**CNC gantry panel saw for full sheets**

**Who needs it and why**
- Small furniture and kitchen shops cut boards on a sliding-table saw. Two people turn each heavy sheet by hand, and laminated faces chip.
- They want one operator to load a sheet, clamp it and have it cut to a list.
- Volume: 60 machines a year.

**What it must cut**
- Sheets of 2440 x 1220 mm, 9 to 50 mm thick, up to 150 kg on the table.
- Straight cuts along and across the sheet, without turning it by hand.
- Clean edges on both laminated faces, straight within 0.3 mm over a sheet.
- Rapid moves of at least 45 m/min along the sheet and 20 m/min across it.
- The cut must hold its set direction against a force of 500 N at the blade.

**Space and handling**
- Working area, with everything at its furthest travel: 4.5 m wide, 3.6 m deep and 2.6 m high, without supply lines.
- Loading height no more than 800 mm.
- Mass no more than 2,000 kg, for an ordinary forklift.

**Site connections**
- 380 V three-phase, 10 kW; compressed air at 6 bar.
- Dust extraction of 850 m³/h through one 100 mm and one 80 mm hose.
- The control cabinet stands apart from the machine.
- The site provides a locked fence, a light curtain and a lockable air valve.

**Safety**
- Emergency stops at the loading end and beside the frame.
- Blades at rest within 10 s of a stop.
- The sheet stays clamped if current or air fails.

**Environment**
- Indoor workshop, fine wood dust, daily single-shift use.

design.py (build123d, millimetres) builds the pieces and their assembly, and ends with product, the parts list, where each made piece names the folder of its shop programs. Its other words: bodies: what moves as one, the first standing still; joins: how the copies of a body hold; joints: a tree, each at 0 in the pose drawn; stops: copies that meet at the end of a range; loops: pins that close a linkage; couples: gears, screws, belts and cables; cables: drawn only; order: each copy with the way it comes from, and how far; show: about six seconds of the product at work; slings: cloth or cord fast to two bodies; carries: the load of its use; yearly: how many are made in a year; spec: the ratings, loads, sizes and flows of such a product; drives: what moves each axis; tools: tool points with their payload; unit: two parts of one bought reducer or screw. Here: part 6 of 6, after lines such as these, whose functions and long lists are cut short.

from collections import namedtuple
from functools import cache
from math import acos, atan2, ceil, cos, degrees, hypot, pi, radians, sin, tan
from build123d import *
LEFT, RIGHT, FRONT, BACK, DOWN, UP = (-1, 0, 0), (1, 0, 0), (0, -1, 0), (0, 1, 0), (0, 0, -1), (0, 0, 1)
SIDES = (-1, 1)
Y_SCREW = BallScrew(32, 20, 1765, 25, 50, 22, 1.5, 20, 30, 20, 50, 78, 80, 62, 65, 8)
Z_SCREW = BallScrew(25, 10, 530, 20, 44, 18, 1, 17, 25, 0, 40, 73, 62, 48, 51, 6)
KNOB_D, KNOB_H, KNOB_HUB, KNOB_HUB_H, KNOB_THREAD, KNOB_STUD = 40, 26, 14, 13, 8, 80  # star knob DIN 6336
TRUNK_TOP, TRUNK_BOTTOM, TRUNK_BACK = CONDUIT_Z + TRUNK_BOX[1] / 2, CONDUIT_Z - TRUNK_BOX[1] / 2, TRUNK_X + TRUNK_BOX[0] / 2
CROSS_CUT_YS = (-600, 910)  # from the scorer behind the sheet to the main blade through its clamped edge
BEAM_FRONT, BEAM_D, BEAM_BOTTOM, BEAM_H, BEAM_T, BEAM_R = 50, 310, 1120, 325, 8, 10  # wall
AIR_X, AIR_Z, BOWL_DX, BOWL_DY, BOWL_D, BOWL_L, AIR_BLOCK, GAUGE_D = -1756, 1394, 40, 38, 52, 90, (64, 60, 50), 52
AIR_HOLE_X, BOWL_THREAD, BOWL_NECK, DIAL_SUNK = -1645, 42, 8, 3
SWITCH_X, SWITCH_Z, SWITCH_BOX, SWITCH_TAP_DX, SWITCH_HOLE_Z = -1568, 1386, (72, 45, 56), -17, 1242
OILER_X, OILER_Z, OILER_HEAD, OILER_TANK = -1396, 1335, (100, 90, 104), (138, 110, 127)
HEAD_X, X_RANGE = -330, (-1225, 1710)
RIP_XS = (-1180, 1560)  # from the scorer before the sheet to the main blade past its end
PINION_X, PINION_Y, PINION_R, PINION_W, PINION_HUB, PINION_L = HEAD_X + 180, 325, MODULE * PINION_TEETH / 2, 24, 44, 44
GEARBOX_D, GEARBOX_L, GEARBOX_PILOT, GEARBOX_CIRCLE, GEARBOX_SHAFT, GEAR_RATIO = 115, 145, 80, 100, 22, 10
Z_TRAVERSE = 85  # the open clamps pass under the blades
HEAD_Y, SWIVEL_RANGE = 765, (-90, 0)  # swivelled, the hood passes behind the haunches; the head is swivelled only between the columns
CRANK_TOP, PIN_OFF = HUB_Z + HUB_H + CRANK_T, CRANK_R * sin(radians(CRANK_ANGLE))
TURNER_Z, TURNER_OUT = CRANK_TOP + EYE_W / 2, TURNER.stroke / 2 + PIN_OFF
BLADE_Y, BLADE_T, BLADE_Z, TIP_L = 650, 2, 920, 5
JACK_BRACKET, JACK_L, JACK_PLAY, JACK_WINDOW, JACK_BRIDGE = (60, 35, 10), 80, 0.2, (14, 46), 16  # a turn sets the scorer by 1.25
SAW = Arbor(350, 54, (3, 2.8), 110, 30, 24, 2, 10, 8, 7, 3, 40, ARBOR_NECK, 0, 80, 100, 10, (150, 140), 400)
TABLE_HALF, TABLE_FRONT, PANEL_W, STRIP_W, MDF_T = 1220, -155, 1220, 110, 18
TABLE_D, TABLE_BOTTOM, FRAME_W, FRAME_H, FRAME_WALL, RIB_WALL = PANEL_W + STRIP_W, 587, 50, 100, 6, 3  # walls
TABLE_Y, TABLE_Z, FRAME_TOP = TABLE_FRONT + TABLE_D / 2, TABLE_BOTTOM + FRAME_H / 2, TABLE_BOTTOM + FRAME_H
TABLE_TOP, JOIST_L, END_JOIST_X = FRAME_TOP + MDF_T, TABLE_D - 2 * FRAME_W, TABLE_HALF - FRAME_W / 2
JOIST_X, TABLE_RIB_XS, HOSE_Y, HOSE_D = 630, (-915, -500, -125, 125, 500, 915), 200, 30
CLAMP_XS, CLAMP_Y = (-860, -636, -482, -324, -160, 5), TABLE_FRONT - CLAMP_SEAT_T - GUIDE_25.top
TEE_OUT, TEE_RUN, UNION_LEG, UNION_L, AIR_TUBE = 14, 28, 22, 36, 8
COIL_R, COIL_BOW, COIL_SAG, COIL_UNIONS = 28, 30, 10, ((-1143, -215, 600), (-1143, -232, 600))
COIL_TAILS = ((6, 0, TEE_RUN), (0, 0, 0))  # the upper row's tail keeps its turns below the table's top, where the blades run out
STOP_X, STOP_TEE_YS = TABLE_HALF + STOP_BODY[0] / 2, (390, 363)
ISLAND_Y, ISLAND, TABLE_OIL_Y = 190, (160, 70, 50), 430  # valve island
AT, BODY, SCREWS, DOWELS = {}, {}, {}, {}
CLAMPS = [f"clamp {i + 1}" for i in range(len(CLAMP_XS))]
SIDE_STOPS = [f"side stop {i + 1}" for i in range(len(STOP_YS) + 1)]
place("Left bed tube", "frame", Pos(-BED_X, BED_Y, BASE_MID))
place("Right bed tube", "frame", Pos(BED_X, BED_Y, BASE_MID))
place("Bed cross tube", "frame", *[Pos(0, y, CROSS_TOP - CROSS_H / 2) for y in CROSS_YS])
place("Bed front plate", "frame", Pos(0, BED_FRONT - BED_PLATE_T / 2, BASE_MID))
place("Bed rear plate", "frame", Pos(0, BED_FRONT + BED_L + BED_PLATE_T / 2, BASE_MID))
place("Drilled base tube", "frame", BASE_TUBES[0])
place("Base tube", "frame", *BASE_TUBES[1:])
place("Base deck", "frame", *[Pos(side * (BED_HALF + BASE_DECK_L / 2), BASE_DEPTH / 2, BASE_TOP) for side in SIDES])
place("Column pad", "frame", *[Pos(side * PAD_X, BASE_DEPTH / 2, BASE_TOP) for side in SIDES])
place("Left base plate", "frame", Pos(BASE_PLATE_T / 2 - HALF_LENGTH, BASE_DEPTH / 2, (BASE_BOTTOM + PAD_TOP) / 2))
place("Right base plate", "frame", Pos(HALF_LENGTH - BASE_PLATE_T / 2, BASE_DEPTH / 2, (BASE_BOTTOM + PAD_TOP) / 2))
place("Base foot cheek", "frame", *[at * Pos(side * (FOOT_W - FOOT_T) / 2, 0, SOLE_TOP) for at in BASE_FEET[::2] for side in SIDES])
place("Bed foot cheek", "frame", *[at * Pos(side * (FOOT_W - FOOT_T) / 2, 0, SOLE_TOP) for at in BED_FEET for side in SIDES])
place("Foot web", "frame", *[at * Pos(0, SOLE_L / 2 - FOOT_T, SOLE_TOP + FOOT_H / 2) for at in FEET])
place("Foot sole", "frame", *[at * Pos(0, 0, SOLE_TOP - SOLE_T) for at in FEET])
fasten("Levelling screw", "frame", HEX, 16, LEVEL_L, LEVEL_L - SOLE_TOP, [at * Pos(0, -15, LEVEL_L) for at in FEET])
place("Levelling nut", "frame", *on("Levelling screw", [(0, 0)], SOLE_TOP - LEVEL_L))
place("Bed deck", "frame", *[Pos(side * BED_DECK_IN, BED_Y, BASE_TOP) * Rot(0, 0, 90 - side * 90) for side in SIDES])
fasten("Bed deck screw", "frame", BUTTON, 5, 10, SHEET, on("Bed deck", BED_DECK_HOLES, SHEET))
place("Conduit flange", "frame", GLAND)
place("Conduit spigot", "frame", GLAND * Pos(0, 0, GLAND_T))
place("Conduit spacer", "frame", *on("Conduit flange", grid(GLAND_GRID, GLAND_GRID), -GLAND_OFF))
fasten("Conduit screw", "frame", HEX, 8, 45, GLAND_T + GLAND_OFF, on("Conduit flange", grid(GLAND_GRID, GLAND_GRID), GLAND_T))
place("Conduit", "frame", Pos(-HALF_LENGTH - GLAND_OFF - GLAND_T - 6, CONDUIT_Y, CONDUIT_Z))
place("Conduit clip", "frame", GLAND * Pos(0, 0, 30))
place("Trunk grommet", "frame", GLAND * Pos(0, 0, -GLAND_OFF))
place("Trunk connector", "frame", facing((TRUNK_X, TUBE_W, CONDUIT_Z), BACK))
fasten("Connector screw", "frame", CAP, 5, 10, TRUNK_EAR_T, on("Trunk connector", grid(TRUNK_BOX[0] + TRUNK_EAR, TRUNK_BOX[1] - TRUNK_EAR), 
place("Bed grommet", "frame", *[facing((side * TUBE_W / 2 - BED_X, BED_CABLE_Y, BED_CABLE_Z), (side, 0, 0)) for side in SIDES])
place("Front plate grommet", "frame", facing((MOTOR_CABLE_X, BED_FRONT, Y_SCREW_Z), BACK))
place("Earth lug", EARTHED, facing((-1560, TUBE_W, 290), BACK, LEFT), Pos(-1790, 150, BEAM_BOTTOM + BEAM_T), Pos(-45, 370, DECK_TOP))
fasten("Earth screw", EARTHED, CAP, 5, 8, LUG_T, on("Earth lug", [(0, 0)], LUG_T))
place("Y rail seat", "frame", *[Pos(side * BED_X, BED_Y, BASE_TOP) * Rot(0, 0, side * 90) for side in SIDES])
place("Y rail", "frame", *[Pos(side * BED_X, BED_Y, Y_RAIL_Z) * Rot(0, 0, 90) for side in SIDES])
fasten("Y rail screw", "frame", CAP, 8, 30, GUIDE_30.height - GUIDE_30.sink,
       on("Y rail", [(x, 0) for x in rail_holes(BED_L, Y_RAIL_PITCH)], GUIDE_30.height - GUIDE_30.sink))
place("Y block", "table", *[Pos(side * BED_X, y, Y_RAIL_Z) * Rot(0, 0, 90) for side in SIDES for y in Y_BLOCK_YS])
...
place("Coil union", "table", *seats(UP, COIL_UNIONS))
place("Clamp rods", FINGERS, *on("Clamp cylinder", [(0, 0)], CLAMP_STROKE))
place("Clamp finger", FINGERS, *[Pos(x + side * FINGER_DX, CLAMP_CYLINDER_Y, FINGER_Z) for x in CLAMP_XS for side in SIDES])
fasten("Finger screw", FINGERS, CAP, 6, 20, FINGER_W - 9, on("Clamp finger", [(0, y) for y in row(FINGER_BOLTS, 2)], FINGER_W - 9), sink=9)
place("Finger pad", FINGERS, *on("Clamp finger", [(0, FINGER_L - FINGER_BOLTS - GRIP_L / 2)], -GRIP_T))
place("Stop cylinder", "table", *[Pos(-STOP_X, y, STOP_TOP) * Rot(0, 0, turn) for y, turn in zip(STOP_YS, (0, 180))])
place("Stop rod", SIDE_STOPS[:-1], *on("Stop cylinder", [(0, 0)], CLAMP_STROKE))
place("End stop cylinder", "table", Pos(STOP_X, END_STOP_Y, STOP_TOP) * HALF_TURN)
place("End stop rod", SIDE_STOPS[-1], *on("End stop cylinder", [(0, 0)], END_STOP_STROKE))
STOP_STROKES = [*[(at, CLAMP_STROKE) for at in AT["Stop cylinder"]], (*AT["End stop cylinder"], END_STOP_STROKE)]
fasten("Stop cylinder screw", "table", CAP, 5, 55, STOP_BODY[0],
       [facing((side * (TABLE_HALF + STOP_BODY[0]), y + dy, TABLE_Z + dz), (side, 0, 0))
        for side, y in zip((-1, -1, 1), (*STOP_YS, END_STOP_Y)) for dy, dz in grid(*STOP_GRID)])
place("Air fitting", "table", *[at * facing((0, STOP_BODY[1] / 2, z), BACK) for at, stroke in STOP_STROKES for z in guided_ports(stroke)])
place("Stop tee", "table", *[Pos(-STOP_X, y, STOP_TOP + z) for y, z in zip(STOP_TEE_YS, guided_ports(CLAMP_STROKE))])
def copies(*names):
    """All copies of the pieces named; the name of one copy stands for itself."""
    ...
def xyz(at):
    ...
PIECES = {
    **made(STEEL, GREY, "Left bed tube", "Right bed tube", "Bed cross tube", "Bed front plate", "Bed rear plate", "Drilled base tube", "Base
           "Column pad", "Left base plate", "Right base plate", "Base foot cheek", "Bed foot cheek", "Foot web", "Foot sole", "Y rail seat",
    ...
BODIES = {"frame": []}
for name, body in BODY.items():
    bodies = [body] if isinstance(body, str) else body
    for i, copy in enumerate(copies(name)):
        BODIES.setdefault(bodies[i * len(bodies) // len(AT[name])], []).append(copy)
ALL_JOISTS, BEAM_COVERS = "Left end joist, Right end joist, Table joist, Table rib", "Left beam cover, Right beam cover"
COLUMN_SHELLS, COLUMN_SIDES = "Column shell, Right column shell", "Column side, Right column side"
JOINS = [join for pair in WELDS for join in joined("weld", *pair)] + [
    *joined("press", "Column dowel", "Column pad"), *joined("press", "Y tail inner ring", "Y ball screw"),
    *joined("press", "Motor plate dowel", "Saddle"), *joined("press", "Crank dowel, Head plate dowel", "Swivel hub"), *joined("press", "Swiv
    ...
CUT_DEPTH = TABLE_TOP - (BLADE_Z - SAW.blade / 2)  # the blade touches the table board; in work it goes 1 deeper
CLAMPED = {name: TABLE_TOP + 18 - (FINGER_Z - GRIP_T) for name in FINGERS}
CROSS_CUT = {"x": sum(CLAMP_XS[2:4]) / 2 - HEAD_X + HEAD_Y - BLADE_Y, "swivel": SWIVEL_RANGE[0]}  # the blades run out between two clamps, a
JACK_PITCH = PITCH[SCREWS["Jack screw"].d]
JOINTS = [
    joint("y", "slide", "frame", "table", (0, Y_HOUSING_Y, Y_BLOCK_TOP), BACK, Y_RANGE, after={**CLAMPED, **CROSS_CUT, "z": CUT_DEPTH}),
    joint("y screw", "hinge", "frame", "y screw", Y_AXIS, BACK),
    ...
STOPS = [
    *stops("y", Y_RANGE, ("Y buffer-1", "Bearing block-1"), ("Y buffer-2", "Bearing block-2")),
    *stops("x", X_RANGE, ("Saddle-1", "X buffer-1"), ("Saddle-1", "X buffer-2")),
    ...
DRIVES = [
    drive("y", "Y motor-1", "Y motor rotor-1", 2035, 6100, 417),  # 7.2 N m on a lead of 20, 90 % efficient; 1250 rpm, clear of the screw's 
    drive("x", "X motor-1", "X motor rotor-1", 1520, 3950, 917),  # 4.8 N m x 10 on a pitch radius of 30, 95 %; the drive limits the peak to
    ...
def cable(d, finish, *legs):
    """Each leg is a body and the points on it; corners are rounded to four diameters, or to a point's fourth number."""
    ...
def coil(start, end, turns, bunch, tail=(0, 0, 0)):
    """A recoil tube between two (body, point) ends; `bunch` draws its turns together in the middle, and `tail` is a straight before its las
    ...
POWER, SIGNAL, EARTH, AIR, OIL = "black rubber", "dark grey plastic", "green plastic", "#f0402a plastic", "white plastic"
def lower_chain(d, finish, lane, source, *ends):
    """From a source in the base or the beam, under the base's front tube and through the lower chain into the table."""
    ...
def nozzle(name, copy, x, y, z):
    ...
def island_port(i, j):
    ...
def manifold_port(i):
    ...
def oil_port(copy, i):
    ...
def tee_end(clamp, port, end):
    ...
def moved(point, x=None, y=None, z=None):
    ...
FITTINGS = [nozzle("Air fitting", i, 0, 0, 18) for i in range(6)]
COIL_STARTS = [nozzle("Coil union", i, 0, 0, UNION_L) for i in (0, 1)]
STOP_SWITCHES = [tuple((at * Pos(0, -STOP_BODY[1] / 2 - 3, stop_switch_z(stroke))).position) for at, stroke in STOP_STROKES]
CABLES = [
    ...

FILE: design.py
    cable(8, POWER, ("frame", (SWITCH_X + 20, 25, SWITCH_Z - 28), (SWITCH_X + 62, 22, 1275, 26), (OILER_X - 88, 20, OILER_Z + 62, 26), (OILER_X - 58, 20, OILER_Z + 62))),

    cable(AIR_TUBE, AIR, ("frame", (AIR_X + 80, BEAM_FRONT - BOWL_DY, AIR_Z), (AIR_HOLE_X, BEAM_FRONT - BOWL_DY, AIR_Z, 28), (AIR_HOLE_X, 120, AIR_Z),
                          moved(manifold_port(0), y=220, z=1335), moved(manifold_port(0), z=1335), manifold_port(0))),
    cable(AIR_TUBE, AIR, ("frame", nozzle("Pressure switch union", 0, 0, 0, -50), (SWITCH_X + SWITCH_TAP_DX, 22, SWITCH_HOLE_Z, 27), (SWITCH_X + SWITCH_TAP_DX, 110, SWITCH_HOLE_Z),
                          (-1590, 300, 1200), moved(manifold_port(1), z=1290), manifold_port(1))),
    lower_chain(12, POWER, -12, [(TRUNK_BACK, 225, 360), (-1492, 225, 360)], (-1060, 20, 565), moved(island_port(0, 1), x=-1040), island_port(0, 1)),
    lower_chain(AIR_TUBE, AIR, 4, [manifold_port(2), moved(manifold_port(2), z=1300), (-1560, 280, 1050), (-1560, 280, 330), (-1476, 280, 250)],
                (-1075, 20, 565), moved(island_port(0, 0), x=-1060), island_port(0, 0)),
    lower_chain(4, OIL, 16, [(OILER_X + 8, BEAM_FRONT, OILER_Z + 56), (OILER_X + 8, 110, OILER_Z + 56), (-1540, 262, 1250), (-1540, 262, 320), (-1464, 262, 250)],
                (-1100, 20, 565), moved(oil_port(1, 0), x=-1100, z=570), moved(oil_port(1, 0), x=-1100), oil_port(1, 0)),

    *[cable(AIR_TUBE, AIR, ("table", island_port(1, j), moved(island_port(1, j), x=-1000 + 20 * j), (-1000 + 20 * j, -20, 566 - 12 * j), moved(union, y=-120, z=566 - 12 * j),
                            moved(union, z=566 - 12 * j), moved(union, z=union[2] + UNION_L))) for j, union in enumerate(COIL_UNIONS)],
    *[coil(("table", start), tee_end(0, port, 1), 5, 0) for port, start in enumerate(COIL_STARTS)],
    *[coil(tee_end(i, port, -1), tee_end(i + 1, port, 1), 8, 0.5, tail) for i in range(len(CLAMPS) - 1) for port, tail in enumerate(COIL_TAILS)],
    *[cable(AIR_TUBE, AIR, ("table", island_port(2, j), moved(island_port(2, j), x=-1060 + 12 * j), (-1060 + 12 * j, 130, 556 - 24 * j), (-1262, 130, 556 - 24 * j),
                            moved(branch, x=-1264, z=branch[2] - 54), moved(branch, z=branch[2] - 18), branch)) for j in (0, 1) for branch in [nozzle("Stop tee", j, 0, 0, -UNION_LEG)]],
    *[cable(AIR_TUBE, AIR, ("table", nozzle("Stop tee", j, 0, 0, 0), FITTINGS[2 * i + j])) for i in (0, 1) for j in (0, 1)],
    *[cable(AIR_TUBE, AIR, ("table", island_port(3, j), moved(island_port(3, j), x=-1050), (-980, HOSE_Y, TABLE_Z + 6 - 12 * j), (STOP_X + 22, HOSE_Y, TABLE_Z + 6 - 12 * j),
                            moved(port, y=300), port)) for j, port in enumerate(FITTINGS[4:])],
    *[cable(3, SIGNAL, ("table", reed, moved(reed, y=reed[1] + side * 25), moved(reed, y=reed[1] + side * 25, z=560), (-1160, reed[1] + side * 25, 560),
                        (-1160, ISLAND_Y + side * 40, 560), (-1160, ISLAND_Y + side * 40, TABLE_Z - ISLAND[1] / 2))) for reed, side in zip(STOP_SWITCHES, SIDES)],
    cable(3, SIGNAL, ("table", STOP_SWITCHES[2], moved(STOP_SWITCHES[2], y=460), (STOP_X + 38, 460, 560), (STOP_X + 38, HOSE_Y + 10, TABLE_Z), (FRAME_W - TABLE_HALF + ISLAND[2], HOSE_Y + 10, TABLE_Z))),
    cable(10, POWER, ("frame", (-780, 205, 1623), (-450, 190, 1623, 60), (-385, 120, 1628, 60), (-345, 38, 1455, 100), (-377, 43, 1350))),
    cable(18, POWER, ("frame", (-377, 43, 1350), (-379, 41, 1311))),
]


# ---------------------------------------------------------------- order of assembly
def put(way, travel, *names, **more):
    return [{"put": copies(*names), "from": list(way), "travel": travel, **more}]


def each(way, travel, *names):
    return [step for copy in copies(*names) for step in put(way, travel, copy)]

def lead(path, *names):
    return [{"put": copies(*names), "path": [list(move) for move in path]}]


def screw_in(*names, travel=None, sign=1):
    """Each copy comes along its own axis; those of one direction go in together."""
    steps = []
    for name in names:
        piece, ways = name if name in AT else name.rsplit("-", 1)[0], {}
        for copy, at in zip(copies(piece), AT[piece]):
            if name in (piece, copy):
                ways.setdefault(tuple(xyz(Plane(at).z_dir * sign)), []).append(copy)
        for way, some in ways.items():
            steps += put(way, travel or SCREWS[piece].length + SCREWS[piece].sink + 5, *some)
    return steps


def some(name, *numbers):
    return [f"{name}-{number}" for number in numbers]


def group(name, *steps):
    return [{"group": name, "steps": [step for part in steps for step in part]}]


def first(*names):
    return [{"put": copies(*names)}]


INTO_BASE = [(0, 130, 0), (0, 0, 300)]  # down through the column pad's window
ORDER = [step for steps in (
    # base and bed
    first("Left bed tube"), put(RIGHT, 50, "Bed cross tube"), put(RIGHT, 50, "Right bed tube"), put(FRONT, 50, "Bed front plate"), put(BACK, 50, "Bed rear plate"),
    put(LEFT, 50, "Drilled base tube", "Base tube-1"), put(RIGHT, 50, "Base tube-2", "Base tube-3"), put(UP, 50, "Column pad"), put(UP, 50, "Base deck"),
    put(LEFT, 50, "Left base plate"), put(RIGHT, 50, "Right base plate"), put(DOWN, 30, "Base foot cheek", "Bed foot cheek"), put(DOWN, 180, "Foot web"), put(DOWN, 15, "Foot sole"),
    put(UP, 50, "Y rail seat", "Bearing stool"), put(UP, 20, "Levelling nut"), screw_in("Levelling screw"),
    lead([(-20, 0, 0), (0, 0, -260)], "Bed grommet-1"), lead([(20, 0, 0), (0, 0, 150)], "Bed grommet-2"), lead([(0, 25, 0), (0, 0, 100)], "Front plate grommet"),
    lead([(0, 60, 0), (0, 0, 250)], "Earth lug-1"), lead([(0, 60, 0), (0, 0, 250)], "Earth screw-1"),
    lead(INTO_BASE, "Trunk connector"), lead(INTO_BASE, "Connector screw"), put(LEFT, 20, "Trunk grommet"), put(LEFT, 40, "Conduit spacer"),
    group("conduit flange", first("Conduit flange"), put(LEFT, 20, "Conduit spigot")), put(LEFT, 40, "@conduit flange"), screw_in("Conduit screw"),
    group("conduit", first("Conduit"), put(RIGHT, 50, "Conduit clip")), put(LEFT, 60, "@conduit"),
    # Y axis
    put(UP, 40, "Y rail"), screw_in("Y rail screw", travel=50), put(FRONT, 800, *some("Y block", 1, 3)), put(BACK, 1100, *some("Y block", 2, 4)),
    screw_in("Y sensor", travel=80), screw_in("Y sensor nut", travel=70), put(UP, 60, "Bed deck"), screw_in("Bed deck screw"),
    group("thrust block", first("Bearing block-1"), *[put(FRONT, 40, f"Y thrust outer ring-{i}", f"Y thrust inner ring-{i}") for i in (1, 2)],
          put(FRONT, 20, "Bearing lid"), screw_in("Bearing lid screw")), put(UP, 140, "@thrust block"),
    group("y screw", first("Y ball screw", "Y ball nut"), put(FRONT, 860, "Y nut housing"), screw_in("Y nut screw"), screw_in("Y buffer", travel=30)),
    lead([(0, 100, 0), (0, 0, 200)], "@y screw"), put(BACK, 60, "Bearing block-2"), put(BACK, 40, "Y tail outer ring", "Y tail inner ring"), screw_in("Bearing block screw"),
    put(FRONT, 60, "Y lock nut"), put(FRONT, 130, "Y coupling"), put(FRONT, 70, "Y motor", "Y motor rotor"), screw_in("Y motor screw"),
    group("drive cover", first("Drive cover"), put(FRONT, 20, "Drive cover front"), put(BACK, 20, "Drive cover flange")), put(FRONT, 200, "@drive cover"), screw_in("Drive cover screw"),
    put(UP, 60, "Screw cover"), screw_in("Screw cover screw"),
    # table
    group("table", first("Table front tube"), put(BACK, 30, *ALL_JOISTS.split(", ")), put(BACK, 30, "Table rear tube"), screw_in("Table tube cap", travel=20),
          put(DOWN, 30, "Block pad", "Nut pad"), put(FRONT, 30, "Clamp rail seat"),
          put(RIGHT, 40, "Valve island", "Oil distributor-2"), screw_in("Island screw", *some("Distributor screw", 3, 4))),
    put(UP, 100, "@table"), screw_in("Y block screw", "Nut pad screw", travel=110),
    put(UP, 40, "Table board"), put(UP, 40, "Table strip"), screw_in("Table board screw", "Table strip screw"),
    put(FRONT, 40, "Clamp rail"), screw_in("Clamp rail screw", travel=40), put(FRONT, 10, "Rail cap"),
    *[put(RIGHT, 1300 - x, f"Clamp block-{i + 1}") for i, x in enumerate(CLAMP_XS)],
    put(FRONT, 30, "Rail stop"), screw_in("Rail stop screw"),
    put(FRONT, 30, "Clamp plate"), screw_in("Clamp block screw"), put(UP, 110, "Back stop"), screw_in("Back stop screw"),
    *[put(FRONT, 40, *pair) for pair in zip(copies("Clamp cylinder"), copies("Clamp rods"))], screw_in("Clamp cylinder screw"), screw_in("Clamp tee", travel=15),
    lead([(0, 0, -15), (0, -30, 0)], "Tee plug"), screw_in("Thumb screw", travel=KNOB_STUD + 10), put(UP, 50, "Coil union"),
    *[group(f"finger {i + 1}", first(finger), put(DOWN, 10, pad)) + put(UP, 30, f"@finger {i + 1}") for i, (finger, pad) in enumerate(zip(copies("Clamp finger"), copies("Finger pad")))],
    screw_in("Finger screw"),
    *[put(LEFT, 40, *pair) for pair in zip(copies("Stop cylinder"), copies("Stop rod"))], put(RIGHT, 40, "End stop cylinder", "End stop rod"),
    screw_in("Stop cylinder screw"), screw_in("Air fitting", travel=15), put(LEFT, 30, "Stop tee"),
    put(FRONT, 40, "Y chain bracket"), screw_in("Chain bracket screw"),
    group("lower chain", first("Y chain", "Y chain anchor")), put(FRONT, 150, "@lower chain"), screw_in("Anchor screw"),
    # portal
    *[group(f"column {i}", first(f"Column foot-{i}"), put(UP, 30, shell), put(RIGHT, 30, side), put(UP, 600, f"Column back-{i}"))
      for i, shell, side in zip((1, 2), COLUMN_SHELLS.split(", "), COLUMN_SIDES.split(", "))],
    *[group(f"haunch {i}", first(f"Haunch plate-{i}"), put(FRONT, 20, f"Haunch cheek-{i * i}"), put(BACK, 20, f"Haunch cheek-{i + 1}")) for i in (1, 2)],
    group("portal", first("Beam front"), put(BACK, 170, "Beam diaphragm", "Beam end frame"), put(BACK, 170, "Beam back"), put(DOWN, 40, "@column 1"), put(DOWN, 40, "@column 2"),
          put(DOWN, 40, "@haunch 1"), put(DOWN, 40, "@haunch 2"), each(BACK, 30, "X rail seat", "X stop"), put(UP, 30, "Rack seat")),
    lead([(0, 0, 30), (0, -1400, 0)], "@portal"), screw_in("Column bolt"), put(UP, 60, "Column dowel"),
    lead([(0, 0, -100), (-250, 0, 0)], "Air manifold"), screw_in("Manifold screw"),
    lead([(0, 0, 70), (-150, 0, 0)], "Earth lug-2"), lead([(0, 0, 70), (-150, 0, 0)], "Earth screw-2"),
    put(FRONT, 30, "Air unit", "Air unit bowl", "Air unit dial"), put(FRONT, 30, "Pressure switch", "Pressure switch union"), put(FRONT, 30, "Oiler", "Oiler tank", "Oiler cap"),
    screw_in("Air unit screw", "Pressure switch screw", "Oiler screw"), screw_in("Column grommet", "Rear plate grommet", travel=20),
    *[put(way, 30, *pair) for way, *pair in zip((RIGHT, BACK), copies("Stop button box"), copies("Stop button"))], screw_in("Stop button screw"),
    screw_in("Beam end cover", travel=20), screw_in("End cover screw"),
    # X axis
    put(BACK, 40, "X rail"), screw_in("X rail screw", travel=45), put(LEFT, 1400, *some("X block", 1, 3)), put(RIGHT, 2050, *some("X block", 2, 4)), screw_in("X buffer", travel=30),
    put(UP, 40, "X rack"), screw_in("Rack screw"),
    group("beam cover", first("Left beam cover"), put(RIGHT, 20, "Right beam cover"), put(LEFT, 20, "Cover end frame-1"), put(RIGHT, 20, "Cover end frame-2"), put(UP, 20, "Cover roof")),
    put(UP, 60, "@beam cover"), screw_in("Beam cover screw"),
    put(LEFT, 20, "Cover end plate-1"), put(RIGHT, 20, "Cover end plate-2"), screw_in("Cover end screw"),
    group("saddle", first("Saddle"), put(BACK, 20, "Z nut housing", "Balance bracket"), screw_in("Z housing screw", "Balance bracket screw"),
          put(UP, 20, "Balance cylinder", "Balance rod"), screw_in("Balance cylinder screw"), screw_in("X sensor", travel=80, sign=-1), screw_in("X sensor nut", travel=35),
          put(BACK, 30, "Oil distributor-1"), screw_in(*some("Distributor screw", 1, 2))),
    put(BACK, 60, "@saddle"), screw_in("X block screw"),
    group("gearbox", first("Gearbox", "Gearbox output", "Gearbox input"), put(DOWN, 50, "X pinion"), screw_in("Pinion set screw", travel=15), put(DOWN, 70, "Motor plate"), screw_in("Gearbox screw"),
          put(BACK, 140, "Pinion guard"), screw_in("Guard screw")),
    put(UP, 200, "@gearbox"), put(UP, 20, "Motor plate washer"), screw_in("Motor plate screw"), put(UP, 50, "Motor plate dowel"),
    put(UP, 70, "X motor", "X motor rotor"), screw_in("X motor screw"),
    put(UP, 15, "Board standoff"), put(UP, 20, "Sensor board"), screw_in("Board screw"), put(UP, 30, "Balance regulator", "Earth lug-3"),
    screw_in("Regulator screw", "Earth screw-3"),
    group("box side", first("Box right side"), screw_in("Chain end nut", *some("Hatch nut", 1, 2, 3, 4), travel=10)),
    group("box top", first("Box top"), put(DOWN, 10, *some("Hatch nut", 5, 6, 7, 8))),
    group("box", first("Box left side"), each(RIGHT, 20, "@box top", "Box front", "Box back", "@box side"), screw_in("Box grommet", travel=15)), put(UP, 360, "@box"), screw_in("Box screw"),
    screw_in("Box hatch", travel=20), screw_in("Hatch screw"),
    put(UP, 70, "Chain tray"), group("upper chain", first("X chain", "X chain anchor", "X chain end")), lead([(8, 0, 0), (0, 0, 70), (0, -150, 0)], "@upper chain"),
    screw_in("Tray screw", "Chain end screw"),
    # Z axis
    put(BACK, 30, "Z riser"), screw_in("Riser screw"), put(BACK, 30, "Z rail"), screw_in("Z rail screw", travel=45),
    put(DOWN, 150, *some("Z block", 1, 3)), put(UP, 200, *some("Z block", 2, 4)), put(UP, 220, "Z ball screw", "Z ball nut"), screw_in("Z nut screw"),
    group("slide", first("Slide plate"), put(BACK, 20, "Mast"), screw_in("Mast screw"), put(DOWN, 20, "Cable arm"), screw_in("Cable arm screw"), put(UP, 20, "Saw gland", "Scorer gland"),
          put(BACK, 20, "Shelf"), screw_in("Shelf screw"), put(UP, 20, *some("Gusset", 1, 2)), screw_in("Shelf gusset screw", "Shelf gusset foot screw"),
          put(UP, 20, "Pivot block"), screw_in("Pivot block screw"), put(BACK, 20, "Swivel valve"), screw_in("Valve screw"),
          put(FRONT, 20, "Z stop"), screw_in("Z stop screw"), screw_in("Z sensor", travel=80, sign=-1), screw_in("Z sensor nut", travel=60),
          put(DOWN, 30, "Swivel outer ring", "Swivel inner ring"), screw_in("Outer ring screw"), put(DOWN, 70, "Swivel hub"), screw_in("Inner ring screw"),
          put(UP, 30, "Crank"), screw_in("Crank screw"), lead([(0, 0, 60), (0, 200, 0)], "Crank dowel", "Swivel stop dowel"),
          *[group(f"stop {i}", first(f"Swivel stop-{i}"), screw_in(f"Stop bolt nut-{i}", travel=10), screw_in(f"Stop bolt-{i}")) + put(UP, 40, f"@stop {i}") for i in (1, 2)],
          screw_in("Swivel stop screw")),
    put(BACK, 40, "@slide"), screw_in("Z block screw"),
    group("yoke", first("Z bell"), *[put(DOWN, 40, f"Z thrust outer ring-{i}", f"Z thrust inner ring-{i}") for i in (1, 2)], put(DOWN, 20, "Yoke"), screw_in("Bell screw")),
    put(UP, 100, "@yoke"), screw_in("Yoke screw"), put(UP, 30, "Balance rod nut"), put(UP, 100, "Z lock nut"), put(UP, 80, "Z coupling"),
    put(UP, 50, "Z motor", "Z motor rotor"), screw_in("Z motor screw"),
    group("z cover", first("Z cover front"), put(BACK, 20, "Z cover back"), put(UP, 20, "Z cover lid"), screw_in("Z cover grommet", travel=15)),
    put(UP, 340, "@z cover"), screw_in("Z cover screw"),
    # saw head
    group("head plate", first("Head plate"), put(DOWN, 20, *some("Gusset", 3, 4)), screw_in("Head gusset foot screw"),
          put(FRONT, 60, "Saw plate"), screw_in("Saw plate screw", "Head gusset screw"), put(FRONT, 30, "Hood pin")),
    put(DOWN, 20, "@head plate"), screw_in("Head plate screw"), put(DOWN, 40, "Head plate dowel"),
    put(UP, 40, "Swivel cylinder", "Swivel rod"), put(UP, 50, "Crank pin", "Pivot pin"),
    put(BACK, 90, "Saw motor", "Saw arbor"), screw_in("Saw motor screw"),
    group("scorer", first("Scorer motor", "Scorer arbor"), put(FRONT, 100, "Scorer slide"), screw_in("Scorer motor screw")),
    put(BACK, 100, "@scorer"), put(BACK, 20, "Scorer lock washer"), screw_in("Scorer lock screw"),
    group("jack", first("Jack bracket"), screw_in("Jack screw"), put(DOWN, JACK_L, "Jack nut")), put(UP, JACK_L, "@jack"), screw_in("Jack bracket screw"),
    put(FRONT, 60, "Scorer shim"), put(RIGHT, 15, "Saw key", "Scorer key"), group("drive flange", first("Saw flange-1"), put(FRONT, 30, "Drive pin")),
    *[each(FRONT, 60, inner, f"{tool} blade", f"{tool} flange-2", f"{tool} nut") for tool, inner in (("Saw", "@drive flange"), ("Scorer", "Scorer flange-1"))],
    group("hood", first("Hood front"), screw_in("Brush nut", travel=10), put(BACK, 20, "Hood post"), each(BACK, 20, "Hood rim", "Scorer rim"), each(FRONT, 20, "Dust duct", "Duct cap"),
          screw_in("Spigot plate", "Dust spigot", "Duct spigot", travel=20), put(FRONT, 70, "Brush back", "Brush bristles"), screw_in("Brush screw")),
    put(FRONT, 90, "@hood"), screw_in("Hood screw"),
) for step in steps]

SHOW = [
    {"move": {**CLAMPED, "x": RIP_XS[0]}, "seconds": 0.9},
    {"move": {**{name: -stroke for name, (_, stroke) in zip(SIDE_STOPS, STOP_STROKES)}, "y": 200, "saw": 720, "scorer": 1080}, "seconds": 0.5},
    {"move": {"z": CUT_DEPTH, "saw": 1440, "scorer": 2160}, "seconds": 0.3},
    {"move": {"x": RIP_XS[1], "saw": 5040, "scorer": 7560}, "seconds": 1.8, "steady": True},
    {"move": {"z": Z_TRAVERSE, "saw": 5400, "scorer": 8280}, "seconds": 0.3},
    {"move": {**CROSS_CUT, "y": CROSS_CUT_YS[0], "saw": 6480, "scorer": 9720}, "seconds": 0.9},
    {"move": {"z": CUT_DEPTH, "saw": 7200, "scorer": 10800}, "seconds": 0.3},
    {"move": {"y": CROSS_CUT_YS[1], "saw": 10080, "scorer": 15120}, "seconds": 1.5, "steady": True},
]

product = {
    "name": "CNC gantry panel saw",
    "yearly": 60,
    "pieces": PIECES,
    "bodies": BODIES,
    "joins": JOINS,
    "joints": JOINTS,
    "stops": STOPS,
    "loops": [{"between": ["swivel rod", "head"], "at": [round(HEAD_X - PIN_OFF, 3), round(HEAD_Y + PIN_OFF, 3), TURNER_Z], "axis": list(UP)}],
    "couples": [
        {"follows": "y screw", "drive": "y", "ratio": -360 / Y_SCREW.lead, "between": ["Y ball screw-1", "Y ball nut-1"], "unit": True},
        {"follows": "z screw", "drive": "z", "ratio": 360 / Z_SCREW.lead, "between": ["Z ball screw-1", "Z ball nut-1"], "unit": True},
        {"follows": "x pinion", "drive": "x", "ratio": -degrees(1 / PINION_R), "between": ["X pinion-1", "X rack-1"], "unit": True},
        {"follows": "x rotor", "drive": "x pinion", "ratio": GEAR_RATIO, "between": ["Gearbox input-1", "Gearbox output-1"], "unit": True},
        {"follows": "scorer height", "drive": "scorer jack", "ratio": JACK_PITCH / 360, "between": ["Scorer slide-1", "Jack screw-1"]},
    ],
    "drives": DRIVES,
    "tools": [{"on": "Saw plate-1", "at": [HEAD_X, BLADE_Y, BLADE_Z - SAW.blade / 2], "payload_kg": 5},  # the site's two dust hoses
              {"on": "Table board-1", "at": [0, TABLE_Y, TABLE_TOP], "payload_kg": 150}],
    "slings": [["X chain-1", "frame", "carriage"], ["Y chain-1", "frame", "table"]],
    "cables": CABLES,
    "order": ORDER,
    "show": SHOW,
    "carries": [{"on": ["Table board-1"], "newtons": 1500}],
    "spec": {"grams": 1770000,
             "volts": 380, "watts": 10000,
             "loads": [{"on": "Saw plate-1", "newtons": 500, "way": list(LEFT)}, {"on": "Clamp finger-1", "newtons": 315, "way": list(UP)}]},
}
